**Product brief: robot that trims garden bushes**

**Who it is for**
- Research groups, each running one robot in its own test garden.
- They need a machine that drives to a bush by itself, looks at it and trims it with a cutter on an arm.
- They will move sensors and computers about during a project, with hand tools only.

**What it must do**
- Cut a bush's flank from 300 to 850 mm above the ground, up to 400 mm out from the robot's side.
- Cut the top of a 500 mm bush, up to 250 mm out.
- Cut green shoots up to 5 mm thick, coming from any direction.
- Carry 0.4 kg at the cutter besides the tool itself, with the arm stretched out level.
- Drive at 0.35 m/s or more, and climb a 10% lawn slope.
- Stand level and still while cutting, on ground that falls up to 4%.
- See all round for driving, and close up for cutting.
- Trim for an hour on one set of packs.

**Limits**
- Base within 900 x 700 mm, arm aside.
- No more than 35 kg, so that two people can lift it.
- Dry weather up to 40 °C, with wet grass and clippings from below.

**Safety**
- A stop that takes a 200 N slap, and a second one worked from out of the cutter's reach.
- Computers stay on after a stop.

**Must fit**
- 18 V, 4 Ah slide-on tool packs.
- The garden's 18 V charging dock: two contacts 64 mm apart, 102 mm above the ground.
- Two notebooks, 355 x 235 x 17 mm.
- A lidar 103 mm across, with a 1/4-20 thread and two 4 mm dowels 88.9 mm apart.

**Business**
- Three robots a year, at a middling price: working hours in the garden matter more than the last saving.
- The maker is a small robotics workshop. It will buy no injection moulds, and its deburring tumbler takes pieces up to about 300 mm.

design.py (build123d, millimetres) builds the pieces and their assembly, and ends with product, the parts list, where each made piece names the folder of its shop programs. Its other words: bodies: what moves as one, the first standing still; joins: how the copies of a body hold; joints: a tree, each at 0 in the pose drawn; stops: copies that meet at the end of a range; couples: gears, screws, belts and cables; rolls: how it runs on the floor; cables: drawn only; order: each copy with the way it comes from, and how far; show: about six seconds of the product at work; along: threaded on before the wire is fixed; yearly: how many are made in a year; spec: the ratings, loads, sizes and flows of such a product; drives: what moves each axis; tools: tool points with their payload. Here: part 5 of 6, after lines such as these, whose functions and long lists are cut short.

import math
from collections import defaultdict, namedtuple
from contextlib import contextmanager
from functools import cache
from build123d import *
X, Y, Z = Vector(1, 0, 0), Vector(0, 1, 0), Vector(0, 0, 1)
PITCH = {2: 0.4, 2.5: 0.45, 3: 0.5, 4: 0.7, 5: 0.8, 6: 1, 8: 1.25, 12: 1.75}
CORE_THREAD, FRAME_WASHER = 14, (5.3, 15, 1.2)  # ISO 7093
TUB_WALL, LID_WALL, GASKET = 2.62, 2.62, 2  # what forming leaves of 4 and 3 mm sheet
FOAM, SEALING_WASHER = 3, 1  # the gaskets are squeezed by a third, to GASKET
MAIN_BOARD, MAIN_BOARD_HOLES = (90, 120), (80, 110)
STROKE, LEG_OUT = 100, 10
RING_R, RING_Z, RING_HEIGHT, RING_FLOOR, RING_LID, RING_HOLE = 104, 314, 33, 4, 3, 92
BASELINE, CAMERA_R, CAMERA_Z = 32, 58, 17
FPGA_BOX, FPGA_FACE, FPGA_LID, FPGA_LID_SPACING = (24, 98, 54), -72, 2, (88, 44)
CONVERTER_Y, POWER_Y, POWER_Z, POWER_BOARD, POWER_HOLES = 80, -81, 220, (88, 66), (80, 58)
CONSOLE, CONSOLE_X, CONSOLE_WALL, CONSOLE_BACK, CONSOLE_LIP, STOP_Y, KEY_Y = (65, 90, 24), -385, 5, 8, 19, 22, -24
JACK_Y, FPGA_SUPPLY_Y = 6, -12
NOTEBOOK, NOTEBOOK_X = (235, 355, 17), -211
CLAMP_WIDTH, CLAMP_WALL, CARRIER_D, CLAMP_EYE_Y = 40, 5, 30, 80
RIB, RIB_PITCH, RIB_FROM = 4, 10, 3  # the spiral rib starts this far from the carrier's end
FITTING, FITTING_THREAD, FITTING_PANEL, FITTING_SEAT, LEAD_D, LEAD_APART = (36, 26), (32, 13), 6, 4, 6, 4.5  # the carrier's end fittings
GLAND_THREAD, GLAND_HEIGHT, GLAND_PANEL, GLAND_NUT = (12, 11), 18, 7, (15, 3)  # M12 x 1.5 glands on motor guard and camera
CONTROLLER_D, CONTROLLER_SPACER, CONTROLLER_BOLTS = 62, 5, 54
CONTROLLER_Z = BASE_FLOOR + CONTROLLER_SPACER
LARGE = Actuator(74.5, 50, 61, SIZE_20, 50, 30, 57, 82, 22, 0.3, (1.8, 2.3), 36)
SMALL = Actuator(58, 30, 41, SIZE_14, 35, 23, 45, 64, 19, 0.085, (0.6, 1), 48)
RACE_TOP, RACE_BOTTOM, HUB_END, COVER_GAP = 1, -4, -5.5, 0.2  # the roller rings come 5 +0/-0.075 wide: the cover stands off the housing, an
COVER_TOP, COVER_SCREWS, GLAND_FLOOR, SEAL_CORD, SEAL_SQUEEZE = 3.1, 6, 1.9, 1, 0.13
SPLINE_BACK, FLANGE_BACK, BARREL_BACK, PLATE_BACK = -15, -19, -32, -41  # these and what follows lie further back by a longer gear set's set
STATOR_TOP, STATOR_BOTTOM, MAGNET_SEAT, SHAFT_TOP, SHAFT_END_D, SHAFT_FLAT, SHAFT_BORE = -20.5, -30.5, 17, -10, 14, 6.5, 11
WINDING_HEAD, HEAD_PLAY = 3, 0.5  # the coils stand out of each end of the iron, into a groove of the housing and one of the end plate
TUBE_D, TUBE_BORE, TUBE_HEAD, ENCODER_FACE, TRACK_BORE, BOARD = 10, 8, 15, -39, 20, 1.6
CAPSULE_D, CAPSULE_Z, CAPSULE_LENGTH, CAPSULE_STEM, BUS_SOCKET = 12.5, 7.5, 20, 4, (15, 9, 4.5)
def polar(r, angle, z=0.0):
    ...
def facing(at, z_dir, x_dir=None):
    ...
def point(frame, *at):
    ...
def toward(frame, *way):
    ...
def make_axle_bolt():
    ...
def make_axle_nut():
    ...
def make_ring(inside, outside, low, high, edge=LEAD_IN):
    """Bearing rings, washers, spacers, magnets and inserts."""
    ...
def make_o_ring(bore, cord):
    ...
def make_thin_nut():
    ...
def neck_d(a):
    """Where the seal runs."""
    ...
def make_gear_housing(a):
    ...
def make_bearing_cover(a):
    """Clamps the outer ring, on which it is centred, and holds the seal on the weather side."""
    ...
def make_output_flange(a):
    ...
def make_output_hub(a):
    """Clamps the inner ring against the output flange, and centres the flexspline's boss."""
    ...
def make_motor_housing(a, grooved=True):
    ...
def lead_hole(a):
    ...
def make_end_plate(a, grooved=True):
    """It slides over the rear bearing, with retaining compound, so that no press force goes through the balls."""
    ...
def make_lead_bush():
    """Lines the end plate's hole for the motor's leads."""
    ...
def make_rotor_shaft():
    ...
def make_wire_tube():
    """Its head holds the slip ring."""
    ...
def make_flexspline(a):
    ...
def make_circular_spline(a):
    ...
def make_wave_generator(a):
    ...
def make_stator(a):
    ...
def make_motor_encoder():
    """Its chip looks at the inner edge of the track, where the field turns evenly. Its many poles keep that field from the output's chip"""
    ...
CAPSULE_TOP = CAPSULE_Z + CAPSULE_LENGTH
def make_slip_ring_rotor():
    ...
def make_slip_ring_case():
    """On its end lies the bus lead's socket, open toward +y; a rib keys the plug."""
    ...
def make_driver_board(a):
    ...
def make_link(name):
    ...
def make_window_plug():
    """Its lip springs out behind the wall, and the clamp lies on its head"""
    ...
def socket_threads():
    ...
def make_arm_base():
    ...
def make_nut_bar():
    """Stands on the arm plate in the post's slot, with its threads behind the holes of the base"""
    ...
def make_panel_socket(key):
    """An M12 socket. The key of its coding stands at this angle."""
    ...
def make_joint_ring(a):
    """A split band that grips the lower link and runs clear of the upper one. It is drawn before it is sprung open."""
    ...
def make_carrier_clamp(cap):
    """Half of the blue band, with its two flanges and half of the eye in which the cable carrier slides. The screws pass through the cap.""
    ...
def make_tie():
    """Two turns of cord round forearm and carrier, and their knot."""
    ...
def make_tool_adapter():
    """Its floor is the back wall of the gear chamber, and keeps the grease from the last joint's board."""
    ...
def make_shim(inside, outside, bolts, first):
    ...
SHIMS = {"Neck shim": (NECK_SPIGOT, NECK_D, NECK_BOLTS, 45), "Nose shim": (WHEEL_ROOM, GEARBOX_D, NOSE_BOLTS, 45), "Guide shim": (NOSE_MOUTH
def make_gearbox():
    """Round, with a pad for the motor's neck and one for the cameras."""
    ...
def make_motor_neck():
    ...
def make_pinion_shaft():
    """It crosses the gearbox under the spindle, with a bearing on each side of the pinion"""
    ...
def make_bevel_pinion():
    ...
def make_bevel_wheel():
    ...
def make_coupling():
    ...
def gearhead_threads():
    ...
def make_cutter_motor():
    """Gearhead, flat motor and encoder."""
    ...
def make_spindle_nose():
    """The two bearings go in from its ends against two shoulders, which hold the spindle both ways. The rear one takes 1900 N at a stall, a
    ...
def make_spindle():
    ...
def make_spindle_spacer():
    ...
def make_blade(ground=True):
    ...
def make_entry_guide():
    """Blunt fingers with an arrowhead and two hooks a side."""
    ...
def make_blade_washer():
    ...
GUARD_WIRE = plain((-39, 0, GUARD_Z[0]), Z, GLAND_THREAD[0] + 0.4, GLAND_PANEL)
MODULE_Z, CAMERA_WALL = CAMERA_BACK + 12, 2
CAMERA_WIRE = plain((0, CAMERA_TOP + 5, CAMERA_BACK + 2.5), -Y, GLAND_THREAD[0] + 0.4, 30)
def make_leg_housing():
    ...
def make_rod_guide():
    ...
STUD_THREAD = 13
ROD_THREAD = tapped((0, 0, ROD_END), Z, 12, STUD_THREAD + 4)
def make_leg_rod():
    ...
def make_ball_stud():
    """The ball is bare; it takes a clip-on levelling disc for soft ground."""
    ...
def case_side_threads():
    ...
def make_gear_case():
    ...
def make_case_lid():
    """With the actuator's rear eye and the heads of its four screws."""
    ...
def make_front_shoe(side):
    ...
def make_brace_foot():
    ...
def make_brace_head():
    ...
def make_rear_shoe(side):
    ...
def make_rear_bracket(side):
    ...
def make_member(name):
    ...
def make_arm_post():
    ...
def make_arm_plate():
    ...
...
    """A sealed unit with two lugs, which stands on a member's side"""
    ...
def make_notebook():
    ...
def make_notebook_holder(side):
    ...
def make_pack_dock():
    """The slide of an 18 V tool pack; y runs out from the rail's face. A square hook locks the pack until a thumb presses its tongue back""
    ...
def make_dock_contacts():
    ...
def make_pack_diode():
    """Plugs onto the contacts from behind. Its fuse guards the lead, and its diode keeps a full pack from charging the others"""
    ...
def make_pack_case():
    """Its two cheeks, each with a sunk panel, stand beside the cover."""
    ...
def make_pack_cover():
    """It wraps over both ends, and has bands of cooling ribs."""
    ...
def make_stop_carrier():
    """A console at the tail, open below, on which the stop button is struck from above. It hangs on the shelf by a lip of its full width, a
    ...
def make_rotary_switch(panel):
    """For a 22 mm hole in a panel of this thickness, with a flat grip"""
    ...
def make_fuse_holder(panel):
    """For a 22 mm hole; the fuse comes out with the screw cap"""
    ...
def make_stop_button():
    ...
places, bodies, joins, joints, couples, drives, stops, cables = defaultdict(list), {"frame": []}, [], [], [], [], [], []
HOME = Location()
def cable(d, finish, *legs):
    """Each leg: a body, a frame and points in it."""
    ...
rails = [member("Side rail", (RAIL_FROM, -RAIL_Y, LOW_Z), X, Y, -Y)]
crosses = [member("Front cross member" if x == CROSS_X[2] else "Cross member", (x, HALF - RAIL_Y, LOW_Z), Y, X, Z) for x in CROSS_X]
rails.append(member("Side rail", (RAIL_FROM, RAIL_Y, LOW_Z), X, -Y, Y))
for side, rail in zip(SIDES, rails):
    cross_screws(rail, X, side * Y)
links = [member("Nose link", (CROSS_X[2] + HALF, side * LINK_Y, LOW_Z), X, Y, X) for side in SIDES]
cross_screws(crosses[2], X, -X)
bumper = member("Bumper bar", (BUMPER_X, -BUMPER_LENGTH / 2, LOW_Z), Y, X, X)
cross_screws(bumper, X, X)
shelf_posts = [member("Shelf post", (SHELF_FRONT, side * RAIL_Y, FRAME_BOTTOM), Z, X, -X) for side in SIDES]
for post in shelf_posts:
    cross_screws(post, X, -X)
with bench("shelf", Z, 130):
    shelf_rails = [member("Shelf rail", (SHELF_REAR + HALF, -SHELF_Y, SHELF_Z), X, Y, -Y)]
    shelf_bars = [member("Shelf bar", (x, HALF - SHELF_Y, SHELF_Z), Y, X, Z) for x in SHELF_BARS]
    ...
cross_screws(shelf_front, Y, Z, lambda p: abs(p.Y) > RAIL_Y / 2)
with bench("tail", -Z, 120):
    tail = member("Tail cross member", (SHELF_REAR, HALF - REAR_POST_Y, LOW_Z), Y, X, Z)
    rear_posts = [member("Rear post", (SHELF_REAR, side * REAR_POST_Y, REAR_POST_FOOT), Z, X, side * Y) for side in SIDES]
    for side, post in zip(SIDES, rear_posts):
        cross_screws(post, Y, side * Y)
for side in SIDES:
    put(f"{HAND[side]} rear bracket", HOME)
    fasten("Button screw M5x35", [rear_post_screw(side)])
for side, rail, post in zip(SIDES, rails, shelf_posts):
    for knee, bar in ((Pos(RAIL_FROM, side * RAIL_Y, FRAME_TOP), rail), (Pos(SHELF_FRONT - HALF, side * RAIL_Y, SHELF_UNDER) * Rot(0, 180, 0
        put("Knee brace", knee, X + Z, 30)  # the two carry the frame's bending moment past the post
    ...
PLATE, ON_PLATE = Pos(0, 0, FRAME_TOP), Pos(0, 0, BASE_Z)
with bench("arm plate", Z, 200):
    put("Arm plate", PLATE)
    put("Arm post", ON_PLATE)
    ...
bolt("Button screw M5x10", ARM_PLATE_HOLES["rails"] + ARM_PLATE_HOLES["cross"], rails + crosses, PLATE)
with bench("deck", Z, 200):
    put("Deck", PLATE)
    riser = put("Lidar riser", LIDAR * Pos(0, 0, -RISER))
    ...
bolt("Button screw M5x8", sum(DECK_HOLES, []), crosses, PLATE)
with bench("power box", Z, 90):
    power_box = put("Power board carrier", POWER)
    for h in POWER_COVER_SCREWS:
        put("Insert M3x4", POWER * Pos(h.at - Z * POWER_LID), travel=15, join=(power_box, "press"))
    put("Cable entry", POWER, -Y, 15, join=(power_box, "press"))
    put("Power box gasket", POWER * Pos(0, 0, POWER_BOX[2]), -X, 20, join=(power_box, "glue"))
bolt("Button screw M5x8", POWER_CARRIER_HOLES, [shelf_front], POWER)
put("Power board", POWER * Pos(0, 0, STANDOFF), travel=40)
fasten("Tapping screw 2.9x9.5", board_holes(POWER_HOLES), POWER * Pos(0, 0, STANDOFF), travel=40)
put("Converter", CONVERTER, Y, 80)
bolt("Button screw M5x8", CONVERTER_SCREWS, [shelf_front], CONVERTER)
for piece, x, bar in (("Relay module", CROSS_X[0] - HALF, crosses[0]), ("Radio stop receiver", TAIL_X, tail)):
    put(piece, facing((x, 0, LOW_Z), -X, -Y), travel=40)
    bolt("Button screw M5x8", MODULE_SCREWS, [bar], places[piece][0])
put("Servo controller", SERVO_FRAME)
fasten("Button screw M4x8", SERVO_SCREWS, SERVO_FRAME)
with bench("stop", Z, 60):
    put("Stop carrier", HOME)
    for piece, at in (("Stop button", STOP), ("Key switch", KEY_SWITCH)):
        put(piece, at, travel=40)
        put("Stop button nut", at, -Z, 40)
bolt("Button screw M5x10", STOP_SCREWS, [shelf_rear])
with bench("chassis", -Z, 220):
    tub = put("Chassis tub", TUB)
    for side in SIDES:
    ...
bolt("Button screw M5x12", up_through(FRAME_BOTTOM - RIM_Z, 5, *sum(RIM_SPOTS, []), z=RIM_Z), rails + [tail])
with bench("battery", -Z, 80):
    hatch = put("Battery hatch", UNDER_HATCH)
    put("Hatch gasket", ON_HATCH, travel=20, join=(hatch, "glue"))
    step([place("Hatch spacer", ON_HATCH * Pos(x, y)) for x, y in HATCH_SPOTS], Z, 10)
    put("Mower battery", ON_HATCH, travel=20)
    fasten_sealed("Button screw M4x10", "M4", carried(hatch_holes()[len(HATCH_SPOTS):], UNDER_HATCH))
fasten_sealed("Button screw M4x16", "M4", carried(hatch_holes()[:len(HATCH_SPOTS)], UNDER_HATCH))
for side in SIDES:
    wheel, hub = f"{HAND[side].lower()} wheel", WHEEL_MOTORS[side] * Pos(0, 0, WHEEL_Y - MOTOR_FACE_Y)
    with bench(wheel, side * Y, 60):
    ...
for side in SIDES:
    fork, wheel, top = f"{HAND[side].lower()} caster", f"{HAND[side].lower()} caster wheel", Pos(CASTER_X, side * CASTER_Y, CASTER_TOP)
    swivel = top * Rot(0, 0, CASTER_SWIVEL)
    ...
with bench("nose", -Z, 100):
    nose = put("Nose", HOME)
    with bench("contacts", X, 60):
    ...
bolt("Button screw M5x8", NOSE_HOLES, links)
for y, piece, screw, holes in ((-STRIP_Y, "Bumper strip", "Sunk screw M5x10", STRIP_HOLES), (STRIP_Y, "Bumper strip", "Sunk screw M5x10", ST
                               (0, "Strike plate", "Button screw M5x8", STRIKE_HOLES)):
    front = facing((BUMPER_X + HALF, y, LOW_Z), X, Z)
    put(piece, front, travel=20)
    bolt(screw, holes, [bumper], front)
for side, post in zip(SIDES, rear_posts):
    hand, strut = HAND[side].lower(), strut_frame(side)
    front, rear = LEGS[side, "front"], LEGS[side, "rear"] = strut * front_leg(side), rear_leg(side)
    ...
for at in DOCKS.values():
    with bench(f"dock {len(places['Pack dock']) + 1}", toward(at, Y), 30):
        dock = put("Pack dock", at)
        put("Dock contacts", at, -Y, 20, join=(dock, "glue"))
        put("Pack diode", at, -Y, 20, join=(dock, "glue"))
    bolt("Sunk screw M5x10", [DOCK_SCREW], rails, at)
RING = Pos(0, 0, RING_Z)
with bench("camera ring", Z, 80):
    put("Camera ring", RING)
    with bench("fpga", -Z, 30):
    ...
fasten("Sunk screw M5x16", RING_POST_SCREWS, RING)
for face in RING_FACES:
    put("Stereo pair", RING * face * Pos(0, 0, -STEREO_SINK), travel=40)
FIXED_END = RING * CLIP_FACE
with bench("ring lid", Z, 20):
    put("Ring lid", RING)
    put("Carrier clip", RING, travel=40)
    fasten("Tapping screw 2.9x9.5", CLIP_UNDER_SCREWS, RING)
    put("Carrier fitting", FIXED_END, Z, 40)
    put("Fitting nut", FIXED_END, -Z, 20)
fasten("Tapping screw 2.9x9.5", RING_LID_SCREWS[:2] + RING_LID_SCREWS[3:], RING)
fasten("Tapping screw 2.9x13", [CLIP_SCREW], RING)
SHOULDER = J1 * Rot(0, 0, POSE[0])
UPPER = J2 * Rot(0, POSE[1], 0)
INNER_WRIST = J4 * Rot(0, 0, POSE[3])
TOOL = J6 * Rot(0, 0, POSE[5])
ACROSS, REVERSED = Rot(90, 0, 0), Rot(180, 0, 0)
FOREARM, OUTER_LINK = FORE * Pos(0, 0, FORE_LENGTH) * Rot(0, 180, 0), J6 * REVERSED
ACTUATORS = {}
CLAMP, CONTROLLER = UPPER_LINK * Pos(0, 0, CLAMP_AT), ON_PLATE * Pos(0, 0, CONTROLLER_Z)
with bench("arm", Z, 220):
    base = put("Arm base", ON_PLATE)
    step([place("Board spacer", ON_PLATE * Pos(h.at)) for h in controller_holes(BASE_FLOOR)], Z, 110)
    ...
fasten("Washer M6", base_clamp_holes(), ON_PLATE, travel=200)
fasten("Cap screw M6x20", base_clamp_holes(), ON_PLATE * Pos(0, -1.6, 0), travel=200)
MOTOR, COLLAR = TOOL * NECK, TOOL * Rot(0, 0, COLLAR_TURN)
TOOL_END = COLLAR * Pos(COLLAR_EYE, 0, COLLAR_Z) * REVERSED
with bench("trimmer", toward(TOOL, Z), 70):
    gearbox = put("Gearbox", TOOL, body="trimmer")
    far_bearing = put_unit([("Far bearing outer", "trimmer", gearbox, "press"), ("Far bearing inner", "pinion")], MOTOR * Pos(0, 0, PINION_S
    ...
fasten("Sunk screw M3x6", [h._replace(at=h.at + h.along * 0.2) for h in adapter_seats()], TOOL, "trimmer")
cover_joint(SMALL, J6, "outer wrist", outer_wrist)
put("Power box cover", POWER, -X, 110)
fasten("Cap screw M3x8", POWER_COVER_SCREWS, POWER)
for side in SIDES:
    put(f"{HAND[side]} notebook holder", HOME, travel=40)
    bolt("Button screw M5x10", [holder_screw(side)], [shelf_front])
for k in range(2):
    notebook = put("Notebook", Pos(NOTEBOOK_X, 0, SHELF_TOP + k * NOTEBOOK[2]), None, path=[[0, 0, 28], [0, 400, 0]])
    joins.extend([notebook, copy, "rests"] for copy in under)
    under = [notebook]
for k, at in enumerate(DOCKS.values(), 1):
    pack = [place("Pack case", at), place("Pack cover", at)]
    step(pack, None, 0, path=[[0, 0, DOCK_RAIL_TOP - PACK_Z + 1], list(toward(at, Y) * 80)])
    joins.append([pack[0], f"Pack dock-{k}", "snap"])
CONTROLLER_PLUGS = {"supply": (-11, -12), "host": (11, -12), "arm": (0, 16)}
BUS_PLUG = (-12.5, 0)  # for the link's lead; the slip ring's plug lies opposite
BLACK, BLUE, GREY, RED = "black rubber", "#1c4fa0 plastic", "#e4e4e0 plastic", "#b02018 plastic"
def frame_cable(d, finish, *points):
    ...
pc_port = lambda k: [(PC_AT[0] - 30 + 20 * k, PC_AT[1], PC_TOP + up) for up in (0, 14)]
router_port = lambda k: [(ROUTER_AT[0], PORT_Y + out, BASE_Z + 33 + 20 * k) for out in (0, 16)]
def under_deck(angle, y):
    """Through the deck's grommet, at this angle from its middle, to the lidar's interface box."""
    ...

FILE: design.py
frame_cable(5, GREY, *pc_port(3), (66, 72, 302), (98, 76, 311), (122, 88, 298), (121, 107, 274), (103, 112, 261), *router_port(3)[::-1])
frame_cable(5, BLACK, *router_port(0), (102, 112, 198), (126, 106, 198), (142, 84, 194), (147, 73, 179), *under_deck(120, 76))
frame_cable(5, BLUE, *router_port(2), (103, 113, 233), (122, 106, 224), (114, 60, 212), (109, -30, 205), (96, -62, 203), (62, -76, 204), (34, -68, 218),
            *[point(RING * FPGA, -3.5, JACK_Y, z - FPGA_BOX[2]) for z in (-14, 0, 14)])
NOTEBOOK_FRONT = NOTEBOOK_X + NOTEBOOK[0] / 2
frame_cable(5, GREY, *router_port(4), (74, 117, 280), (20, 118, 276), (-50, 112, 262), (-78, 110, 250), (NOTEBOOK_FRONT, 110, 248))
frame_cable(5, BLACK, *router_port(1), (72, 120, 214), (10, 122, 206), (-14, 150, 228), (-60, 164, 212), (-130, 158, 213), (-165, 100, 213), (-175, -100, 213),
            (-188, -180, 212), (-197, -205, 226), (-204, -212, 260),
            (-192, -200, 272), (-180, -186, 266), (-177, -NOTEBOOK[1] / 2, 264))
for k, face in enumerate(RING_FACES):
    turns = (k + 1) % 5 if k < 2 or k == 4 else k - 4
    way, z = 1 if turns >= 0 else -1, RING_FLOOR + 6 + 3 * k
    arc = [polar(52, FPGA_FACE + a, z) for a in range(72 * turns - 14 * way, 42 * way, -18 * way)] or [polar(52, FPGA_FACE + 16, z), polar(52, FPGA_FACE + 28, z)]
    hole = [point(FPGA, x, way * y, h) for x, y, h in ((-21, 35, z), (-10, 35, 11), (-4, 34, 4), (-4, 34, -4), (-1, 30, -12), (3, 26, -14))]
    cable(1.5, GREY, ("frame", RING, point(face, CAMERA_R, 0, z), *arc, *hole))

# Inside the arm. Supply and bus run from board to board, through the slip ring of each joint
for name, (a, case, out, fixed) in ACTUATORS.items():
    lead = lead_hole(a)
    cable(2.4, RED, (fixed, case, (lead.X, lead.Y, STATOR_BOTTOM - WINDING_HEAD), (lead.X, lead.Y, PLATE_BACK - BOARD)))
    # The slip ring's six cores of 0.5 mm2 leave its stem, and run side by side to their keyed plug
    x, y = -BUS_PLUG[0], BUS_PLUG[1]
    cable(1.3, GREY, (fixed, case * Pos(0, 0, PLATE_BACK - BOARD) * REVERSED, (0, 0, 1), (0, -1.5, 3.8), (0.3, -5, 5), (2, -10, 4.6), (x / 2, -12, 4), (x - 2, -10, 3.2), (x, -5, 2.6), (x, y, 2.5)))


def from_socket(name, frame):
    """Out of the socket on the joint's slip ring, in a link's frame."""
    return [point(frame.inverse() * ACTUATORS[name][2], 0, y, CAPSULE_TOP + BUS_SOCKET[2] / 2) for y in (-1, 3, 7)]


def from_board(name, frame, way):
    board = frame.inverse() * ACTUATORS[name][1] * Pos(0, 0, PLATE_BACK) * REVERSED
    return [point(board, BUS_PLUG[0], BUS_PLUG[1] + way * y, BOARD + z) for y, z in ((0, 2.5), (12, 6))]


def service_loop(start, end, radius, turns, first=0, way=1):
    """Slack, wound loosely about the line between two points."""
    line = Vector(end) - Vector(start)
    steps = round(6 * turns)
    return [point(facing(start, line, X), polar(radius, first + way * 60 * k, line.length * k / steps)) for k in range(steps + 1)]


def bus_lead(body, frame, *points):
    """A flat lead of 6 x 0.5 mm2, two cores to a pole, with a keyed plug at each end. It is long enough to be plugged with the actuator 30 mm clear of its link."""
    cable(2, GREY, (body, frame, *points))


for h, plug in zip(socket_threads(), ("supply", "host")):  # a flat twin lead of 2 x 1.5 mm2, and USB
    x, y = CONTROLLER_PLUGS[plug]
    cable(3, GREY, ("frame", ON_PLATE, h.at + h.along * 10, h.at + h.along * 15, (x, y, CONTROLLER_Z + BOARD + 8), (x, y, CONTROLLER_Z + BOARD + 2)))
bus_lead("frame", ON_PLATE, (*CONTROLLER_PLUGS["arm"], CONTROLLER_Z + BOARD + 2), (-1, 17, 76), *service_loop((0, 0, 85), (0, 0, 100), 22, 1, 120), *from_board("J1", ON_PLATE, -1)[::-1])
bus_lead("shoulder", SHOULDER, *from_socket("J1", SHOULDER), *service_loop((0, 27, 29), (0, 34, 93), 8, 2.5, 180, -1), *from_socket("J2", SHOULDER)[::-1])
bus_lead("upper arm", UPPER, *from_board("J2", UPPER, 1), (10, -46, 36), (4, -34, 80), (0, -30, 130), (3, -33, 190), *service_loop((0, -30, 220), (0, -30, 320), 12, 2.5), (0, -31, 370),
         *from_socket("J3", UPPER)[::-1])
bus_lead("forearm", FOREARM, *from_board("J3", FOREARM, -1), (10, 46, 172), *service_loop((0, 29, 140), (0, 17, 70), 11, 2.5), *from_board("J4", FOREARM, -1)[::-1])
bus_lead("inner wrist", INNER_WRIST, *from_socket("J4", INNER_WRIST), *service_loop((0, 22, 51), (0, 35, 72), 9, 1.5, 30, -1), *from_board("J5", INNER_WRIST, 1)[::-1])
bus_lead("outer wrist", OUTER_LINK, *from_socket("J6", OUTER_LINK), *service_loop((0, 20, 33), (0, 31, 77), 7, 2.5), *from_socket("J5", OUTER_LINK)[::-1])


# The carrier takes the trimmer's two leads along the outside of the arm
def carrier_way(aside, *heights):
    """From these heights in the fitting on the camera ring to the same in the collar's."""
    return [("frame", HOME, *[point(FIXED_END, 0, aside, z) for z in heights], (-63, -40, 369), (-38, -62, 369)),
            ("shoulder", HOME, (0, -69, 372), (29, -72, 396), (35, -67, 430), (22, -54, 468), (-14, -33, 497)),
            ("upper arm", HOME, (-66, -17, 508), (-108, -24, 495), (-138, -49, 473), point(CLAMP, 0, CLAMP_EYE_Y, 0), (-205, -135, 480), (-262, -205, 491)),
            ("forearm", HOME, (-308, -280, 501), (-325, -340, 506), (-311, -396, 501), (-283, -438, 476), (-259, -459, 431), (-247, -468, 370), (-247, -468, 275)),
            ("trimmer", HOME, (-268, -462, 200), (-318, -468, 212), (-341, -480, 278), (-330, -494, 328), (-308, -509, 342), *[point(TOOL_END, 0, -aside, z) for z in heights[::-1]])]


CARRIER = carrier_way(0, FITTING_SEAT, 15, FITTING[1])
cable(CARRIER_D - RIB, "black plastic", *CARRIER)


def spiral_rib():
    """The carrier's rib, from the groove of one fitting to that of the other. Each stretch goes with the link that it lies beside."""
    path = Edge.make_spline([Vector(p) for _, _, *run in CARRIER for p in run])
    span, outs = path.length - 2 * RIB_FROM, [Z]
    turns = round(span / RIB_PITCH)
    frames = [path.location_at((RIB_FROM + span * k / (8 * turns)) / path.length) for k in range(8 * turns + 1)]
    for frame in frames:
        outs.append(outs[-1].project_to_plane(Plane(z_dir=toward(frame, Z), origin=(0, 0, 0))).normalized())
    twist = 360 * turns + outs[-1].get_signed_angle(toward(TOOL_END, X), path % 1)
    rib = [frame.position + out.rotate(Axis((0, 0, 0), toward(frame, Z)), twist * k / (8 * turns)) * (CARRIER_D - RIB) / 2 for k, (frame, out) in enumerate(zip(frames, outs[1:]))]
    cuts = [round(4 * turns * (path.param_at_point(a[-1]) + path.param_at_point(b[2]))) for a, b in zip(CARRIER, CARRIER[1:])]
    for (body, *_), start, end in zip(CARRIER, [0] + cuts, cuts + [8 * turns]):
        cable(RIB, "#26262a plastic", (body, HOME, *rib[start:end + 1]))


spiral_rib()
in_carrier = lambda side: carrier_way(side * LEAD_APART, -FITTING_THREAD[1], -4, FITTING_SEAT, FITTING[1])
through_gland = lambda h: [h.at - h.along * z for z in (GLAND_HEIGHT, 6, -GLAND_THREAD[1])]
cable(LEAD_D, BLUE, ("frame", HOME, (48, -46.5, 182), (46, -35, 184), (46, -8, 195), (34, 34, 207), (0, 45, 227), (-24, 43, 251), (-48, 62, 278), (-58, 90, 315), (-60, 86, 354), (-63, 54, 369)),
      *in_carrier(-1), ("trimmer", TOOL, (54, 8, 43), (44, -22, 50), (10, -43, 44), (-23, -36, 34), (-33, -16, 31), (-41, -5, 31)),
      ("trimmer", MOTOR, *through_gland(GUARD_WIRE), (-40, 0, 95), (-30, 0, 116)))
cable(LEAD_D, BLUE, ("frame", HOME, (NOTEBOOK_FRONT, 72, 266), (-79, 74, 271), (-68, 80, 292), (-69, 86, 322), (-69, 83, 354), (-72, 55, 368)), *in_carrier(1),
      ("trimmer", TOOL, (59, 27, 41), (76, 36, 46), (87, 50, 34), (77, 73, 20), (49, 112, 17), (39, 151, 21), (15, 162, 35), (2, 150, 39), *through_gland(CAMERA_WIRE),
       (0, 99, 39), (0, 87, 42), (0, 77, MODULE_Z)))

# ---------------------------------------------------------------- the pieces

NYLON, ALLOY, PROFILE, CASTING = "PA12", "aluminium 6061-T6", "aluminium 6063-T6", "aluminium A356"
STANDARDS = {"Cap": "ISO4762", "Button": "ISO7380", "Sunk": "ISO10642", "Tapping": "TAPPING"}


def made(folder, material, finish, **more):
    return {"folder": folder, "material": material, "finish": finish, **more}


def bought(name, grams, finish, **more):
    return {"bought": name, "grams": grams, "finish": finish, **more}


def female(holes):
    return [{"male": False, "d": h.tap, "pitch": h.fine or PITCH[h.tap], "from": list(h.at), "to": list(h.at + h.along * h.thread)} for h in holes]


LEG_ACTUATOR = f"linear actuator 18 V 1.8 A, 250 N, stroke {STROKE}, self-locking, with limit switches and potentiometer"
PANEL_THREAD = [{"male": True, "d": 22, "pitch": 1, "from": [0, 0, 3], "to": [0, 0, -8]}]
fine_thread = lambda male, d, start, end: [{"male": male, "d": d, "pitch": 1.5, "from": [0, 0, start], "to": [0, 0, end]}]
SOCKET_THREAD = [{"male": True, "d": 12, "pitch": 1, "from": [0, 0, 0], "to": [0, 0, -10]}]
PIECES = {
    "Side rail": made("side_rail", PROFILE, "aluminium"),
    "Cross member": made("cross_member", PROFILE, "aluminium"),
    "Front cross member": made("front_cross_member", PROFILE, "aluminium"),
    "Nose link": made("nose_link", PROFILE, "aluminium"),
    "Bumper bar": made("bumper_bar", PROFILE, "aluminium"),
    "Outrigger": made("outrigger", PROFILE, "aluminium"),
    "Corner bar": made("corner_bar", PROFILE, "aluminium"),
    "Nose stub": made("nose_stub", PROFILE, "aluminium"),
    "Leg brace": made("leg_brace", PROFILE, "aluminium"),
    "Shelf post": made("shelf_post", PROFILE, "aluminium"),

    "Rear post": made("rear_post", PROFILE, "aluminium"),
    "Tail cross member": made("tail_cross_member", PROFILE, "aluminium"),
    "Shelf front": made("shelf_front", PROFILE, "aluminium"),
    "Shelf rear": made("shelf_rear", PROFILE, "aluminium"),
    "Shelf rail": made("shelf_rail", PROFILE, "aluminium"),
    "Shelf bar": made("shelf_bar", PROFILE, "aluminium"),
    "Front ring post": made("front_ring_post", PROFILE, "aluminium"),
    "Rear ring post": made("rear_ring_post", PROFILE, "aluminium"),
    "Arm post": made("arm_post", PROFILE, "aluminium"),
    "Nut bar": made("nut_bar", "stainless steel 304", "stainless steel"),
    "Arm plate": made("arm_plate", ALLOY, "aluminium"),
    "Deck": made("deck", ALLOY, "aluminium"),
    "Lidar riser": made("lidar_riser", ALLOY, "aluminium"),
    "Caster plate": made("caster_plate", ALLOY, "aluminium"),
    "Knee brace": made("knee_brace", "aluminium 5052-H32", "aluminium"),
    "Bumper strip": made("bumper_strip", NYLON, "#4468c8 plastic"),
    "Strike plate": made("strike_plate", "brass C260", "brass"),
    "Chassis tub": made("chassis_tub", "ABS", "#d6cfbc plastic"),
    "Tub lid": made("tub_lid", "ABS", "#d6cfbc plastic"),
    "Tub gasket": made("tub_gasket", "foam", "black rubber"),
    "Hood gasket": made("hood_gasket", "foam", "black rubber"),
    "Battery hatch": made("battery_hatch", ALLOY, "aluminium"),
    "Hatch frame": made("hatch_frame", ALLOY, "aluminium"),
    "Hatch gasket": made("hatch_gasket", "foam", "black rubber"),
    "Rim spacer": bought("spacer washer 5.3x12x2", 1.4, "stainless steel"),
    "Hatch spacer": bought("spacer washer 4.3x9x2", 0.8, "stainless steel"),
    "Sealing washer M4": bought("bonded sealing washer M4, stainless steel and EPDM", 0.7, "stainless steel"),
    "Sealing washer M3": bought("bonded sealing washer M3, stainless steel and EPDM", 0.4, "stainless steel"),
    "Sealing lip M4": bought("bonded sealing washer M4, stainless steel and EPDM", 0.03, "black rubber", material="rubber"),
    "Sealing lip M3": bought("bonded sealing washer M3, stainless steel and EPDM", 0.02, "black rubber", material="rubber"),
    "Keypad hood": made("keypad_hood", NYLON, "black plastic"),
    "Keypad": bought("membrane keypad with display, 3.3 V, I2C", 14, "dark grey plastic"),
    "Grommet": bought("EPDM sealing grommet for a 4 mm cable in a 12 mm hole", 1, "black rubber", material="rubber"),
    "Twin grommet": bought("EPDM sealing grommet for two 2 mm leads in a 12 mm hole", 1, "black rubber", material="rubber"),
    "Motor bracket": made("motor_bracket", "mild steel S235", "zinc steel"),
    "Motor bridge": made("motor_bridge", ALLOY, "aluminium"),
    "Wheel motor": bought("brushless gear motor 18 V 25 W, 100:1, with Hall sensors", 680, "dark grey paint", threads=female(wheel_motor_threads())),
    "Wheel axle": bought("brushless gear motor 18 V 25 W, 100:1, with Hall sensors", 100, "steel", threads=female([AXLE_THREAD])),
    "Axle seal": bought("EPDM grommet seal with a lip for a 12 mm shaft, 20 mm hole", 3, "black rubber", material="rubber"),
    "Drive wheel": made("drive_wheel", NYLON, "#aeb0b4 plastic"),
    "Tread": made("tread", NYLON, "black plastic"),
    "Hub cap": bought("rubber blanking plug for an 18 mm hole", 1.5, "#aeb0b4 rubber", material="rubber"),
    "Caster top": bought("swivel caster 100 with rubber tyre", 120, "zinc steel"),
    "Caster fork": bought("swivel caster 100 with rubber tyre", 230, "zinc steel"),
    "Caster hub": bought("swivel caster 100 with rubber tyre", 90, "#b4b8bc plastic"),
    "Caster tyre": bought("swivel caster 100 with rubber tyre", 120, "black rubber"),
    "Axle bolt": {"bought": "ISO4017 M8x55"},
    "Axle nut": {"bought": "ISO7040 M8"},
    "Mower battery": bought("lithium-ion battery 18 V 5 Ah with protection and thermistor", 900, "black plastic", threads=female(mower_pack_threads())),
    "Main board carrier": made("main_board_carrier", NYLON, "black plastic"),
    "Main board": made("main_board", "FR4", "green"),
    "Nose": made("nose", NYLON, "#1f7a78 plastic"),
    "Contact bezel": made("contact_bezel", NYLON, "#a8a8ae plastic"),
    "Charging contact": bought("charging contact plate with M4 stud", 8, "blackened steel", threads=[{"male": True, "d": 4, "pitch": 0.7, "from": [0, 0, 0], "to": [-6, 0, 0]}]),
    "Contact nut": {"bought": "ISO4035 M4"},
    "Washer M6": {"bought": "ISO7089 M6"},
    "Frame washer": bought("large washer M5, ISO 7093, captive on its screw", 1.5, "stainless steel"),
    "Power board carrier": made("power_board_carrier", NYLON, "#4c9a48 plastic"),
    "Power board": made("power_board", "FR4", "green"),
    "Power box gasket": made("power_box_gasket", "foam", "black rubber"),
    "Power box cover": made("power_box_cover", NYLON, "#4c9a48 plastic"),
    "Cable entry": bought("EPDM cable entry strip, slit, for 14 leads", 7, "black rubber", material="rubber"),
    "Converter": bought("DC-DC converter 18 V to 24 V 600 W, sealed", 380, "aluminium"),
    "Fuse box": bought("sealed fuse box 32 V 40 A, with blade fuses of 10 A, 15 A and 15 A", 55, "black plastic", threads=female(unit_threads("Fuse box"))),
    "Brake chopper": bought("brake chopper 27 V with its 2.5 ohm resistor, 30 W lasting and 290 W peak, sealed", 70, "aluminium", threads=female(unit_threads("Brake chopper"))),
    "Relay module": bought("sealed fuse and relay module 18 V: relay 80 A with auxiliary contact, relay 20 A, fuses 50 A, 15 A and 2 A", 160, "black plastic"),
    "Radio stop receiver": bought("radio emergency stop receiver 18 V 1 W, with stop and start contacts and its hand transmitter", 80, "dark grey plastic"),
    "Servo controller": bought("servo controller 24 V 5 A, 10 A peak, with USB and enable input", 200, "dark grey plastic"),
    "Stop carrier": made("stop_carrier", NYLON, "#1f7a78 plastic"),
    "Stop button": bought("emergency stop switch 22 mm, latching, 24 V 3 A", 45, "red plastic", threads=PANEL_THREAD),
    "Key switch": bought("key switch 22 mm, sealed, 24 V 3 A", 35, "black plastic", threads=PANEL_THREAD),
    "Isolator": bought("isolator switch 22 mm, sealed, 24 V 20 A", 35, "black plastic", threads=PANEL_THREAD),
    "Fuse holder": bought("panel fuse holder 22 mm, sealed, 32 V, with a 10 A fuse", 18, "black plastic", threads=PANEL_THREAD),
    "Isolator gasket": bought("EPDM washer 22x29x1.5", 0.6, "black rubber", material="rubber"),
    "Stop button nut": bought("ring nut M22x1", 3, "black plastic", threads=[{"male": False, "d": 22, "pitch": 1, "from": [0, 0, 0], "to": [0, 0, -5]}]),
    "Pack dock": made("pack_dock", NYLON, "black plastic"),
    "Dock contacts": bought("blade terminal block for 18 V tool packs, 30 A", 6, "black plastic"),
    "Pack diode": bought("ideal diode module 30 V 40 A with a 30 A fuse, potted", 18, "black plastic"),
    "Pack case": bought("lithium-ion tool pack 18 V 4 Ah with protection and thermistor", 540, "black plastic"),
    "Pack cover": bought("lithium-ion tool pack 18 V 4 Ah with protection and thermistor", 60, "#d22a1e plastic"),
    "Notebook": bought("notebook computer 15 inch with its own battery", 2050, "#55535e paint"),
    "Right notebook holder": made("right_notebook_holder", NYLON, "#4468c8 plastic"),
    "Right front shoe": made("right_front_shoe", NYLON, "#bdbdbd plastic"),
    "Right rear shoe": made("right_rear_shoe", NYLON, "black plastic"),
    "Right rear bracket": made("right_rear_bracket", NYLON, "#555c78 plastic"),
    "Left notebook holder": made("left_notebook_holder", NYLON, "#4468c8 plastic"),
    "Left front shoe": made("left_front_shoe", NYLON, "#bdbdbd plastic"),
    "Left rear shoe": made("left_rear_shoe", NYLON, "black plastic"),
    "Left rear bracket": made("left_rear_bracket", NYLON, "#555c78 plastic"),
    "Brace foot": made("brace_foot", NYLON, "#555c78 plastic"),
    "Brace head": made("brace_head", NYLON, "#555c78 plastic"),
    "Leg housing": bought(LEG_ACTUATOR, 330, "#d9dbe0 paint"),
    "Rod guide": bought(LEG_ACTUATOR, 10, "black plastic"),
    "Leg rod": bought(LEG_ACTUATOR, 90, "aluminium", threads=female([ROD_THREAD])),
    "Ball stud": made("ball_stud", "stainless steel 303", "stainless steel", threads=[{"male": True, "d": 12, "pitch": 1.75, "from": [0, 0, 3], "to": [0, 0, STUD_THREAD]}]),
    "Gear case": bought(LEG_ACTUATOR, 110, "#9a98a6 paint", threads=female(case_side_threads())),
    "Case lid": bought(LEG_ACTUATOR, 25, "#b8b8c0 paint"),
    "Camera ring": made("camera_ring", NYLON, "white plastic"),
    "Ring window": made("ring_window", "acrylic", "clear"),
    "Ring lid": made("ring_lid", "ABS", "white plastic"),
    "Carrier clip": made("carrier_clip", NYLON, "black plastic"),
    "FPGA box": made("fpga_box", NYLON, "white plastic"),
    "FPGA lid": made("fpga_lid", NYLON, "white plastic"),
    "Stereo pair": bought("stereo board camera 752 x 480 with inertial sensor, 5 V 1 W", 22, "black plastic"),
    "FPGA module": bought("FPGA module with Ethernet, 12 V 6 W", 55, "green"),
    "Lidar base": bought("lidar 16 channels, 12 V 8 W", 330, "#c9c9d6 paint", threads=[{"male": False, "d": 6.35, "pitch": 1.27, "from": [0, 0, 0], "to": [0, 0, LIDAR_THREAD.thread]}]),
    "Lidar window": bought("lidar 16 channels, 12 V 8 W", 380, "#12301c plastic"),
    "Lidar cap": bought("lidar 16 channels, 12 V 8 W", 120, "#c9c9d6 paint"),
    "Lidar interface": bought("lidar's interface box, sealed: 12 V inlet with a 3 A fuse, Ethernet, and the sensor's lead", 90, "#c9c9d6 paint", threads=female(unit_threads("Lidar interface"))),
    "Deck grommet": bought("open EPDM grommet for a 20 mm hole in 3 mm sheet", 2, "black rubber", material="rubber"),
    "Router": bought("Ethernet router 12 V 6 W", 380, "white plastic", threads=female(unit_threads("router"))),
    "Mini PC": bought("fanless mini PC 12 V 25 W", 600, "black paint", threads=female(unit_threads("pc"))),
    "Arm base": made("arm_base", ALLOY, "#15151a paint"),
    "Shoulder": made("shoulder", CASTING, "#15151a paint"),
    "Upper arm": made("upper_arm", CASTING, "#15151a paint"),
    "Forearm": made("forearm", CASTING, "#15151a paint"),
    "Inner wrist": made("inner_wrist", NYLON, "#15151a paint"),
    "Outer wrist": made("outer_wrist", NYLON, "#15151a paint"),
    "Carrier clamp": made("carrier_clamp", NYLON, "#4468c8 plastic"),
    "Carrier clamp cap": made("carrier_clamp_cap", NYLON, "#4468c8 plastic"),
    "Window plug": bought("EPDM blanking plug for a 20 mm hole", 1.8, "black rubber", material="rubber"),
    "Red tie": bought("rubber cord 5 mm", 10, "#d8342c rubber", material="rubber"),
    "Panel socket": bought("panel socket M12, T-coded, 24 V 12 A", 8, "steel", threads=SOCKET_THREAD),
    "USB socket": bought("panel socket M12, A-coded, for USB", 8, "steel", threads=SOCKET_THREAD),
    "Board spacer": bought("spacer sleeve 3.2x6x5", 0.3, "aluminium"),
    "Arm controller board": made("arm_controller_board", "FR4", "green"),
    "Large joint ring": made("large_joint_ring", NYLON, "#c4c6cc plastic", flexible=True),
    "Large gear housing": made("large_gear_housing", ALLOY, "aluminium"),
    "Large bearing cover": made("large_bearing_cover", ALLOY, "aluminium"),
    "Large output flange": made("large_output_flange", ALLOY, "aluminium"),
    "Large output hub": made("large_output_hub", ALLOY, "aluminium"),
    "Large motor housing": made("large_motor_housing", ALLOY, "aluminium"),
    "Large end plate": made("large_end_plate", ALLOY, "aluminium"),
    "Large roller ring inner": bought("crossed roller bearing 50x61x5", 12, "steel"),
    "Large roller ring outer": bought("crossed roller bearing 50x61x5", 21, "steel"),
    "Large grease seal": {"bought": f"ORING {neck_d(LARGE)}x{SEAL_CORD}"},
    "Large flexspline": bought("short-cup strain wave gear set size 20, 160:1", 22, "steel"),
    "Large circular spline": bought("short-cup strain wave gear set size 20, 160:1", 76, "steel"),
    "Large wave generator": bought("short-cup strain wave gear set size 20, 160:1", 32, "steel"),
    "Large stator": bought("frameless brushless motor 50, iron 10 long and 16 over the coils, stator and rotor, 24 V 40 W, 0.3 N m", 68, "copper"),
    "Large rotor magnets": bought("frameless brushless motor 50, iron 10 long and 16 over the coils, stator and rotor, 24 V 40 W, 0.3 N m", 28, "blackened steel"),
    "Small joint ring": made("small_joint_ring", NYLON, "#c4c6cc plastic", flexible=True),
    "Small gear housing": made("small_gear_housing", ALLOY, "aluminium"),
    "Small bearing cover": made("small_bearing_cover", ALLOY, "aluminium"),
    "Small output flange": made("small_output_flange", ALLOY, "aluminium"),
    "Small output hub": made("small_output_hub", ALLOY, "aluminium"),
    "Small motor housing": made("small_motor_housing", ALLOY, "aluminium"),
    "Small end plate": made("small_end_plate", ALLOY, "aluminium"),
    "Small roller ring inner": bought("crossed roller bearing 30x41x5", 8, "steel"),
    "Small roller ring outer": bought("crossed roller bearing 30x41x5", 13, "steel"),
    "Small grease seal": {"bought": f"ORING {neck_d(SMALL)}x{SEAL_CORD}"},
    "Small flexspline": bought("short-cup strain wave gear set size 14, 100:1", 12, "steel"),
    "Small circular spline": bought("short-cup strain wave gear set size 14, 100:1", 31, "steel"),
    "Small wave generator": bought("short-cup strain wave gear set size 14, 100:1", 17, "steel"),
    "Small stator": bought("frameless brushless motor 35, iron 10 long and 16 over the coils, stator and rotor, 24 V 15 W, 0.085 N m", 36, "copper"),
    "Small rotor magnets": bought("frameless brushless motor 35, iron 10 long and 16 over the coils, stator and rotor, 24 V 15 W, 0.085 N m", 7, "blackened steel"),
    "Rotor shaft": made("rotor_shaft", "stainless steel 303", "stainless steel"),
    "Wire tube": made("wire_tube", ALLOY, "aluminium"),
    "Lead bush": bought("rubber bush for a 4 mm hole", 0.1, "black rubber", material="rubber"),
    "Rotor bearing inner": bought("ball bearing 6702, 15x21x4", 1.4, "steel"),
    "Rotor bearing outer": bought("ball bearing 6702, 15x21x4", 2.4, "steel"),
    "Motor encoder ring": bought("magnetic encoder ring 24 x 14, NdFeB track with 14 axial poles on a non-magnetic hub", 4, "blackened steel"),
    "Output encoder ring": bought("magnetic encoder ring 15 x 10, absolute, NdFeB with 2 poles", 1, "blackened steel"),
    "Slip ring case": bought("capsule slip ring 12.5 mm with a long stem and a keyed six-pole socket, 24 V 10 A and serial bus", 5, "black plastic"),
    "Slip ring stem": bought("capsule slip ring 12.5 mm with a long stem and a keyed six-pole socket, 24 V 10 A and serial bus", 3, "brass"),
    "Large driver board": made("large_driver_board", "FR4", "green"),
    "Small driver board": made("small_driver_board", "FR4", "green"),
    "Tool adapter": made("tool_adapter", ALLOY, "aluminium"),
    "Gearbox": made("gearbox", ALLOY, "aluminium"),
    "Motor neck": made("motor_neck", ALLOY, "aluminium"),
    "Spindle nose": made("spindle_nose", ALLOY, "aluminium"),
    "Blade washer": made("blade_washer", ALLOY, "aluminium"),
    "Spindle spacer": made("spindle_spacer", ALLOY, "aluminium"),
    "Spindle washer": bought("large washer M5, ISO 7093, captive on its screw", 1.5, "stainless steel"),
    "Neck shim": made("neck_shim", "stainless steel 304", "stainless steel"),
    "Nose shim": made("nose_shim", "stainless steel 304", "stainless steel"),
    "Guide shim": made("guide_shim", "stainless steel 304", "stainless steel"),
    "Pinion shaft": made("pinion_shaft", "alloy steel 42CrMo4", "steel"),
    "Spindle": made("spindle", "stainless steel 420", "stainless steel"),
    "Blade": made("blade", "stainless steel 420", "stainless steel"),
    "Entry guide": made("entry_guide", "stainless steel 420", "stainless steel"),
    "Bevel pinion": bought("case-hardened bevel gear, module 1.5, 15 teeth, for 2:1, bore 8", 20, "steel"),
    "Bevel wheel": bought("case-hardened bevel gear, module 1.5, 30 teeth, for 2:1, bore 12 with two flats", 70, "steel"),
    "Coupling": bought("shaft coupling 8 to 12, 19 x 30, bores with flats", 18, "blackened steel"),
    "Cutter motor": bought("flat servo motor 24 V 100 W with 32:1 gearhead and 500 pulse encoder", 660, "dark grey paint", threads=female(gearhead_threads())),
    "Cutter motor shaft": bought("flat servo motor 24 V 100 W with 32:1 gearhead and 500 pulse encoder", 38, "steel"),
    "Pinion bearing inner": {"bought": "BEARING 608"},
    "Pinion bearing outer": {"bought": "BEARING 608"},
    "Far bearing inner": {"bought": "BEARING 686"},
    "Far bearing outer": {"bought": "BEARING 686"},
    "Front spindle bearing inner": {"bought": "BEARING 6001"},
    "Front spindle bearing outer": {"bought": "BEARING 6001"},
    "Rear spindle bearing inner": {"bought": "BEARING 6201"},
    "Rear spindle bearing outer": {"bought": "BEARING 6201"},
    "Guard front": made("guard_front", NYLON, "#38383e plastic"),
    "Guard back": made("guard_back", NYLON, "#38383e plastic"),
    "Camera saddle": made("camera_saddle", NYLON, "black plastic"),
    "Camera back": made("camera_back", NYLON, "#4468c8 plastic"),
    "Camera lid": made("camera_lid", NYLON, "#4468c8 plastic"),
    "Camera hood": made("camera_hood", NYLON, "black plastic"),
    "Carrier collar": made("carrier_collar", NYLON, "black plastic"),
    "Carrier fitting": bought("screw-in fitting M32 x 1.5 for 30 mm spiral conduit, with a strain relief insert for two leads", 20, "black plastic",
                              threads=fine_thread(True, FITTING_THREAD[0], 0, -FITTING_THREAD[1])),
    "Fitting nut": bought("lock nut M32 x 1.5", 4, "black plastic", threads=fine_thread(False, FITTING_THREAD[0], -FITTING_PANEL, -FITTING_PANEL - 5)),
    "Cable gland": bought("cable gland M12 x 1.5 with a long thread, for a 6 mm lead", 3, "black plastic", threads=fine_thread(True, GLAND_THREAD[0], 0, -GLAND_THREAD[1])),
    "Gland nut": bought("brass lock nut M12 x 1.5 for a cable gland", 2, "nickel", threads=fine_thread(False, GLAND_THREAD[0], -GLAND_PANEL, -GLAND_PANEL - GLAND_NUT[1])),
    "Camera window": made("camera_window", "acrylic", "dark grey clear"),
    "Marker plate": made("marker_plate", "ABS", "white plastic"),
    "Tool cameras": bought("camera module with two stereo pairs, 5 V 3 W", 70, "black plastic"),
    "Slot nut M5": bought("slot nut M5 for 6 mm slots", 2, "zinc steel", threads=[{"male": False, "d": 5, "pitch": 0.8, "from": [0, 0, -0.6], "to": [0, 0, -5.4]}]),
    "Tripod screw 6.35x16": bought("button head screw 1/4-20 x 5/8", 5, "stainless steel", threads=[{"male": True, "d": 6.35, "pitch": 1.27, "from": [0, 0, 0], "to": [0, 0, -16]}]),
    "Insert M5x8": {"bought": "INSERT M5x8"},
    "Insert M3x4": {"bought": "INSERT M3x4"},
    "Dowel 4x10": {"bought": "ISO2338 4x10"},
    "Dowel 2.5x12": bought("hardened dowel pin 2.5 m6 x 12, ISO 8734", 0.5, "steel"),
    **{name: {"bought": f"{STANDARDS[name.split()[0]]} {name.split()[-1]}", "finish": "stainless steel"} for name in places if name.split()[0] in STANDARDS and " screw " in name},
    # These carry the large gear sets' torque by friction, and are tightened to 4.5 and 2 N m. All lie under covers
    **{f"Cap screw {size}": {"bought": f"ISO4762 {size} 12.9", "finish": "blackened steel"} for size in ("M4x12", "M3x14")},
}

if __name__ == "__main__":
    assembly = Compound(children=[
        *[at * make_member("Side rail") for at in places["Side rail"]],  # Side rail
        *[at * make_member("Cross member") for at in places["Cross member"]],  # Cross member
        *[at * make_member("Front cross member") for at in places["Front cross member"]],  # Front cross member
        *[at * make_member("Nose link") for at in places["Nose link"]],  # Nose link
        *[at * make_member("Bumper bar") for at in places["Bumper bar"]],  # Bumper bar
        *[at * make_member("Outrigger") for at in places["Outrigger"]],  # Outrigger
        *[at * make_member("Corner bar") for at in places["Corner bar"]],  # Corner bar
        *[at * make_member("Nose stub") for at in places["Nose stub"]],  # Nose stub
        *[at * make_member("Leg brace") for at in places["Leg brace"]],  # Leg brace
        *[at * make_member("Shelf post") for at in places["Shelf post"]],  # Shelf post
        *[at * make_member("Rear post") for at in places["Rear post"]],  # Rear post
        *[at * make_member("Tail cross member") for at in places["Tail cross member"]],  # Tail cross member
        *[at * make_member("Shelf front") for at in places["Shelf front"]],  # Shelf front
        *[at * make_member("Shelf rear") for at in places["Shelf rear"]],  # Shelf rear
        *[at * make_member("Shelf rail") for at in places["Shelf rail"]],  # Shelf rail
        *[at * make_member("Shelf bar") for at in places["Shelf bar"]],  # Shelf bar
        *[at * make_member("Front ring post") for at in places["Front ring post"]],  # Front ring post
        *[at * make_member("Rear ring post") for at in places["Rear ring post"]],  # Rear ring post
        *[at * make_arm_post() for at in places["Arm post"]],  # Arm post
        *[at * make_nut_bar() for at in places["Nut bar"]],  # Nut bar
        *[at * make_arm_plate() for at in places["Arm plate"]],  # Arm plate
        *[at * make_deck() for at in places["Deck"]],  # Deck
        *[at * make_lidar_riser() for at in places["Lidar riser"]],  # Lidar riser
        *[at * make_caster_plate() for at in places["Caster plate"]],  # Caster plate
        *[at * make_knee_brace() for at in places["Knee brace"]],  # Knee brace
        *[at * make_bumper_strip() for at in places["Bumper strip"]],  # Bumper strip
        *[at * make_strike_plate() for at in places["Strike plate"]],  # Strike plate
        *[at * make_tub() for at in places["Chassis tub"]],  # Chassis tub
        *[at * make_tub_lid() for at in places["Tub lid"]],  # Tub lid
        *[at * make_gasket() for at in places["Tub gasket"]],  # Tub gasket
        *[at * make_hood_gasket() for at in places["Hood gasket"]],  # Hood gasket
        *[at * make_hatch() for at in places["Battery hatch"]],  # Battery hatch
        *[at * make_hatch_frame() for at in places["Hatch frame"]],  # Hatch frame
        *[at * make_hatch_gasket() for at in places["Hatch gasket"]],  # Hatch gasket
        *[at * make_ring(5.3, 12, 0, GASKET, 0) for at in places["Rim spacer"]],  # Rim spacer
        *[at * make_ring(4.3, 9, 0, GASKET, 0) for at in places["Hatch spacer"]],  # Hatch spacer
        *[at * make_ring(6.2, 12, 0, SEALING_WASHER, 0) for at in places["Sealing washer M4"]],  # Sealing washer M4
        *[at * make_ring(4.6, 9, 0, SEALING_WASHER, 0) for at in places["Sealing washer M3"]],  # Sealing washer M3
        *[at * make_ring(4, 6.2, 0, 1.25 * SEALING_WASHER, 0) for at in places["Sealing lip M4"]],  # Sealing lip M4
        *[at * make_ring(2.9, 4.6, 0, 1.25 * SEALING_WASHER, 0) for at in places["Sealing lip M3"]],  # Sealing lip M3
        *[at * make_keypad_hood() for at in places["Keypad hood"]],  # Keypad hood
        *[at * make_keypad() for at in places["Keypad"]],  # Keypad
        *[at * make_grommet(4, 0) for at in places["Grommet"]],  # Grommet
        *[at * make_grommet(2, -1.6, 1.6) for at in places["Twin grommet"]],  # Twin grommet
        *[at * make_motor_bracket() for at in places["Motor bracket"]],  # Motor bracket
        *[at * make_motor_bridge() for at in places["Motor bridge"]],  # Motor bridge
        *[at * make_wheel_motor() for at in places["Wheel motor"]],  # Wheel motor
        *[at * make_wheel_axle() for at in places["Wheel axle"]],  # Wheel axle
        *[at * make_axle_seal() for at in places["Axle seal"]],  # Axle seal
        *[at * make_wheel() for at in places["Drive wheel"]],  # Drive wheel
        *[at * make_tread() for at in places["Tread"]],  # Tread
        *[at * make_hub_cap() for at in places["Hub cap"]],  # Hub cap
        *[at * make_caster_top() for at in places["Caster top"]],  # Caster top
        *[at * make_caster_fork() for at in places["Caster fork"]],  # Caster fork
        *[at * make_caster_hub() for at in places["Caster hub"]],  # Caster hub
        *[at * make_caster_tyre() for at in places["Caster tyre"]],  # Caster tyre
        *[at * make_axle_bolt() for at in places["Axle bolt"]],  # Axle bolt
        *[at * make_axle_nut() for at in places["Axle nut"]],  # Axle nut
        *[at * make_mower_battery() for at in places["Mower battery"]],  # Mower battery
        *[at * make_main_carrier() for at in places["Main board carrier"]],  # Main board carrier
        *[at * make_square_board(MAIN_BOARD, MAIN_BOARD_HOLES) for at in places["Main board"]],  # Main board
        *[at * make_nose() for at in places["Nose"]],  # Nose
        *[at * make_contact_bezel() for at in places["Contact bezel"]],  # Contact bezel
        *[at * make_charging_contact() for at in places["Charging contact"]],  # Charging contact
        *[at * make_thin_nut() for at in places["Contact nut"]],  # Contact nut
        *[at * make_ring(6.4, 12, 0, 1.6, 0) for at in places["Washer M6"]],  # Washer M6
        *[at * make_ring(*FRAME_WASHER[:2], 0, FRAME_WASHER[2], 0) for at in places["Frame washer"]],  # Frame washer
        *[at * make_power_box() for at in places["Power board carrier"]],  # Power board carrier
        *[at * make_square_board(POWER_BOARD, POWER_HOLES) for at in places["Power board"]],  # Power board
        *[at * make_power_gasket() for at in places["Power box gasket"]],  # Power box gasket
        *[at * make_power_cover() for at in places["Power box cover"]],  # Power box cover
        *[at * make_cable_entry() for at in places["Cable entry"]],  # Cable entry
        *[at * make_converter() for at in places["Converter"]],  # Converter
        *[at * make_sealed_unit("Fuse box") for at in places["Fuse box"]],  # Fuse box
        *[at * make_sealed_unit("Brake chopper") for at in places["Brake chopper"]],  # Brake chopper
        *[at * make_flanged_module(54, 36) for at in places["Relay module"]],  # Relay module
        *[at * make_flanged_module(44, 24) for at in places["Radio stop receiver"]],  # Radio stop receiver
        *[at * make_servo_controller() for at in places["Servo controller"]],  # Servo controller
        *[at * make_stop_carrier() for at in places["Stop carrier"]],  # Stop carrier
        *[at * make_stop_button() for at in places["Stop button"]],  # Stop button
        *[at * make_rotary_switch(CONSOLE_WALL) for at in places["Key switch"]],  # Key switch
        *[at * make_rotary_switch(TUB_WALL + 1.2) for at in places["Isolator"]],  # Isolator
        *[at * make_fuse_holder(TUB_WALL + 1.2) for at in places["Fuse holder"]],  # Fuse holder
        *[at * make_ring(21.8, 29, TUB_WALL - 0.15, TUB_WALL + 1.35, 0) for at in places["Isolator gasket"]],  # Isolator gasket
        *[at * make_ring(22, 30, -5, 0) for at in places["Stop button nut"]],  # Stop button nut
        *[at * make_pack_dock() for at in places["Pack dock"]],  # Pack dock
        *[at * make_dock_contacts() for at in places["Dock contacts"]],  # Dock contacts
        *[at * make_pack_diode() for at in places["Pack diode"]],  # Pack diode
        *[at * make_pack_case() for at in places["Pack case"]],  # Pack case
        *[at * make_pack_cover() for at in places["Pack cover"]],  # Pack cover
        *[at * make_notebook() for at in places["Notebook"]],  # Notebook
        *[at * make_notebook_holder(-1) for at in places["Right notebook holder"]],  # Right notebook holder
        *[at * make_front_shoe(-1) for at in places["Right front shoe"]],  # Right front shoe
        *[at * make_rear_shoe(-1) for at in places["Right rear shoe"]],  # Right rear shoe
        *[at * make_rear_bracket(-1) for at in places["Right rear bracket"]],  # Right rear bracket
        *[at * make_notebook_holder(1) for at in places["Left notebook holder"]],  # Left notebook holder
        *[at * make_front_shoe(1) for at in places["Left front shoe"]],  # Left front shoe
        *[at * make_rear_shoe(1) for at in places["Left rear shoe"]],  # Left rear shoe
        *[at * make_rear_bracket(1) for at in places["Left rear bracket"]],  # Left rear bracket
        *[at * make_brace_foot() for at in places["Brace foot"]],  # Brace foot
        *[at * make_brace_head() for at in places["Brace head"]],  # Brace head
        *[at * make_leg_housing() for at in places["Leg housing"]],  # Leg housing
        *[at * make_rod_guide() for at in places["Rod guide"]],  # Rod guide
        *[at * make_leg_rod() for at in places["Leg rod"]],  # Leg rod
        *[at * make_ball_stud() for at in places["Ball stud"]],  # Ball stud
        *[at * make_gear_case() for at in places["Gear case"]],  # Gear case
        *[at * make_case_lid() for at in places["Case lid"]],  # Case lid
        *[at * make_camera_ring() for at in places["Camera ring"]],  # Camera ring
        *[at * make_ring_window() for at in places["Ring window"]],  # Ring window
        *[at * make_ring_lid() for at in places["Ring lid"]],  # Ring lid
        *[at * make_carrier_clip() for at in places["Carrier clip"]],  # Carrier clip
        *[at * make_fpga_box() for at in places["FPGA box"]],  # FPGA box
        *[at * make_fpga_lid() for at in places["FPGA lid"]],  # FPGA lid
        *[at * make_stereo_pair() for at in places["Stereo pair"]],  # Stereo pair
        *[at * make_fpga_module() for at in places["FPGA module"]],  # FPGA module
        *[at * make_lidar("base") for at in places["Lidar base"]],  # Lidar base
        *[at * make_lidar("window") for at in places["Lidar window"]],  # Lidar window
        *[at * make_lidar("cap") for at in places["Lidar cap"]],  # Lidar cap
        *[at * make_sealed_unit("Lidar interface") for at in places["Lidar interface"]],  # Lidar interface
        *[at * make_deck_grommet() for at in places["Deck grommet"]],  # Deck grommet
        *[at * make_router() for at in places["Router"]],  # Router
        *[at * make_mini_pc() for at in places["Mini PC"]],  # Mini PC
        *[at * make_arm_base() for at in places["Arm base"]],  # Arm base
        *[at * make_link("Shoulder") for at in places["Shoulder"]],  # Shoulder
        *[at * make_link("Upper arm") for at in places["Upper arm"]],  # Upper arm
        *[at * make_link("Forearm") for at in places["Forearm"]],  # Forearm
        *[at * make_link("Inner wrist") for at in places["Inner wrist"]],  # Inner wrist
        *[at * make_link("Outer wrist") for at in places["Outer wrist"]],  # Outer wrist
        *[at * make_carrier_clamp(False) for at in places["Carrier clamp"]],  # Carrier clamp
        *[at * make_carrier_clamp(True) for at in places["Carrier clamp cap"]],  # Carrier clamp cap
        *[at * make_window_plug() for at in places["Window plug"]],  # Window plug
        *[at * make_tie() for at in places["Red tie"]],  # Red tie
        *[at * make_panel_socket(0) for at in places["Panel socket"]],  # Panel socket
        *[at * make_panel_socket(45) for at in places["USB socket"]],  # USB socket
        *[at * make_ring(3.2, 6, 0, CONTROLLER_SPACER, 0) for at in places["Board spacer"]],  # Board spacer
        *[at * make_controller_board() for at in places["Arm controller board"]],  # Arm controller board
        *[at * make_joint_ring(LARGE) for at in places["Large joint ring"]],  # Large joint ring
        *[at * make_gear_housing(LARGE) for at in places["Large gear housing"]],  # Large gear housing
        *[at * make_bearing_cover(LARGE) for at in places["Large bearing cover"]],  # Large bearing cover
        *[at * make_output_flange(LARGE) for at in places["Large output flange"]],  # Large output flange
        *[at * make_output_hub(LARGE) for at in places["Large output hub"]],  # Large output hub
        *[at * make_motor_housing(LARGE) for at in places["Large motor housing"]],  # Large motor housing

        *[at * make_end_plate(LARGE) for at in places["Large end plate"]],  # Large end plate
        *[at * make_ring(LARGE.race, LARGE.race + 4, RACE_BOTTOM, RACE_TOP) for at in places["Large roller ring inner"]],  # Large roller ring inner
        *[at * make_ring(LARGE.race + 4.1, LARGE.ring, RACE_BOTTOM, RACE_TOP) for at in places["Large roller ring outer"]],  # Large roller ring outer
        *[at * make_o_ring(neck_d(LARGE), SEAL_CORD) for at in places["Large grease seal"]],  # Large grease seal
        *[at * make_flexspline(LARGE) for at in places["Large flexspline"]],  # Large flexspline
        *[at * make_circular_spline(LARGE) for at in places["Large circular spline"]],  # Large circular spline
        *[at * make_wave_generator(LARGE) for at in places["Large wave generator"]],  # Large wave generator
        *[at * make_stator(LARGE) for at in places["Large stator"]],  # Large stator
        *[at * make_ring(MAGNET_SEAT + 0.04, LARGE.stator_bore - 1, STATOR_BOTTOM, STATOR_TOP) for at in places["Large rotor magnets"]],  # Large rotor magnets
        *[at * make_joint_ring(SMALL) for at in places["Small joint ring"]],  # Small joint ring
        *[at * make_gear_housing(SMALL) for at in places["Small gear housing"]],  # Small gear housing
        *[at * make_bearing_cover(SMALL) for at in places["Small bearing cover"]],  # Small bearing cover
        *[at * make_output_flange(SMALL) for at in places["Small output flange"]],  # Small output flange
        *[at * make_output_hub(SMALL) for at in places["Small output hub"]],  # Small output hub
        *[at * make_motor_housing(SMALL) for at in places["Small motor housing"]],  # Small motor housing
        *[at * make_end_plate(SMALL) for at in places["Small end plate"]],  # Small end plate
        *[at * make_ring(SMALL.race, SMALL.race + 4, RACE_BOTTOM, RACE_TOP) for at in places["Small roller ring inner"]],  # Small roller ring inner
        *[at * make_ring(SMALL.race + 4.1, SMALL.ring, RACE_BOTTOM, RACE_TOP) for at in places["Small roller ring outer"]],  # Small roller ring outer
        *[at * make_o_ring(neck_d(SMALL), SEAL_CORD) for at in places["Small grease seal"]],  # Small grease seal
        *[at * make_flexspline(SMALL) for at in places["Small flexspline"]],  # Small flexspline
        *[at * make_circular_spline(SMALL) for at in places["Small circular spline"]],  # Small circular spline
        *[at * make_wave_generator(SMALL) for at in places["Small wave generator"]],  # Small wave generator
        *[at * make_stator(SMALL) for at in places["Small stator"]],  # Small stator
        *[at * make_ring(MAGNET_SEAT + 0.04, SMALL.stator_bore - 1, STATOR_BOTTOM, STATOR_TOP) for at in places["Small rotor magnets"]],  # Small rotor magnets
        *[at * make_rotor_shaft() for at in places["Rotor shaft"]],  # Rotor shaft
        *[at * make_wire_tube() for at in places["Wire tube"]],  # Wire tube
        *[at * make_lead_bush() for at in places["Lead bush"]],  # Lead bush
        *[at * make_ring(15, 17.2, 0, 4) for at in places["Rotor bearing inner"]],  # Rotor bearing inner
        *[at * make_ring(17.3, 21, 0, 4) for at in places["Rotor bearing outer"]],  # Rotor bearing outer
        *[at * make_motor_encoder() for at in places["Motor encoder ring"]],  # Motor encoder ring
        *[at * make_ring(TUBE_D - 0.06, 15, ENCODER_FACE, ENCODER_FACE + 1, 0.1) for at in places["Output encoder ring"]],  # Output encoder ring
        *[at * make_slip_ring_case() for at in places["Slip ring case"]],  # Slip ring case
        *[at * make_slip_ring_rotor() for at in places["Slip ring stem"]],  # Slip ring stem
        *[at * make_driver_board(LARGE) for at in places["Large driver board"]],  # Large driver board
        *[at * make_driver_board(SMALL) for at in places["Small driver board"]],  # Small driver board
        *[at * make_tool_adapter() for at in places["Tool adapter"]],  # Tool adapter
        *[at * make_gearbox() for at in places["Gearbox"]],  # Gearbox
        *[at * make_motor_neck() for at in places["Motor neck"]],  # Motor neck
        *[at * make_spindle_nose() for at in places["Spindle nose"]],  # Spindle nose
        *[at * make_blade_washer() for at in places["Blade washer"]],  # Blade washer
        *[at * make_spindle_spacer() for at in places["Spindle spacer"]],  # Spindle spacer
        *[at * make_ring(*FRAME_WASHER[:2], 0, FRAME_WASHER[2], 0) for at in places["Spindle washer"]],  # Spindle washer
        *[at * make_shim(*SHIMS["Neck shim"]) for at in places["Neck shim"]],  # Neck shim
        *[at * make_shim(*SHIMS["Nose shim"]) for at in places["Nose shim"]],  # Nose shim
        *[at * make_shim(*SHIMS["Guide shim"]) for at in places["Guide shim"]],  # Guide shim
        *[at * make_pinion_shaft() for at in places["Pinion shaft"]],  # Pinion shaft
        *[at * make_spindle() for at in places["Spindle"]],  # Spindle
        *[at * make_blade() for at in places["Blade"]],  # Blade
        *[at * make_entry_guide() for at in places["Entry guide"]],  # Entry guide
        *[at * make_bevel_pinion() for at in places["Bevel pinion"]],  # Bevel pinion
        *[at * make_bevel_wheel() for at in places["Bevel wheel"]],  # Bevel wheel
        *[at * make_coupling() for at in places["Coupling"]],  # Coupling
        *[at * make_cutter_motor() for at in places["Cutter motor"]],  # Cutter motor
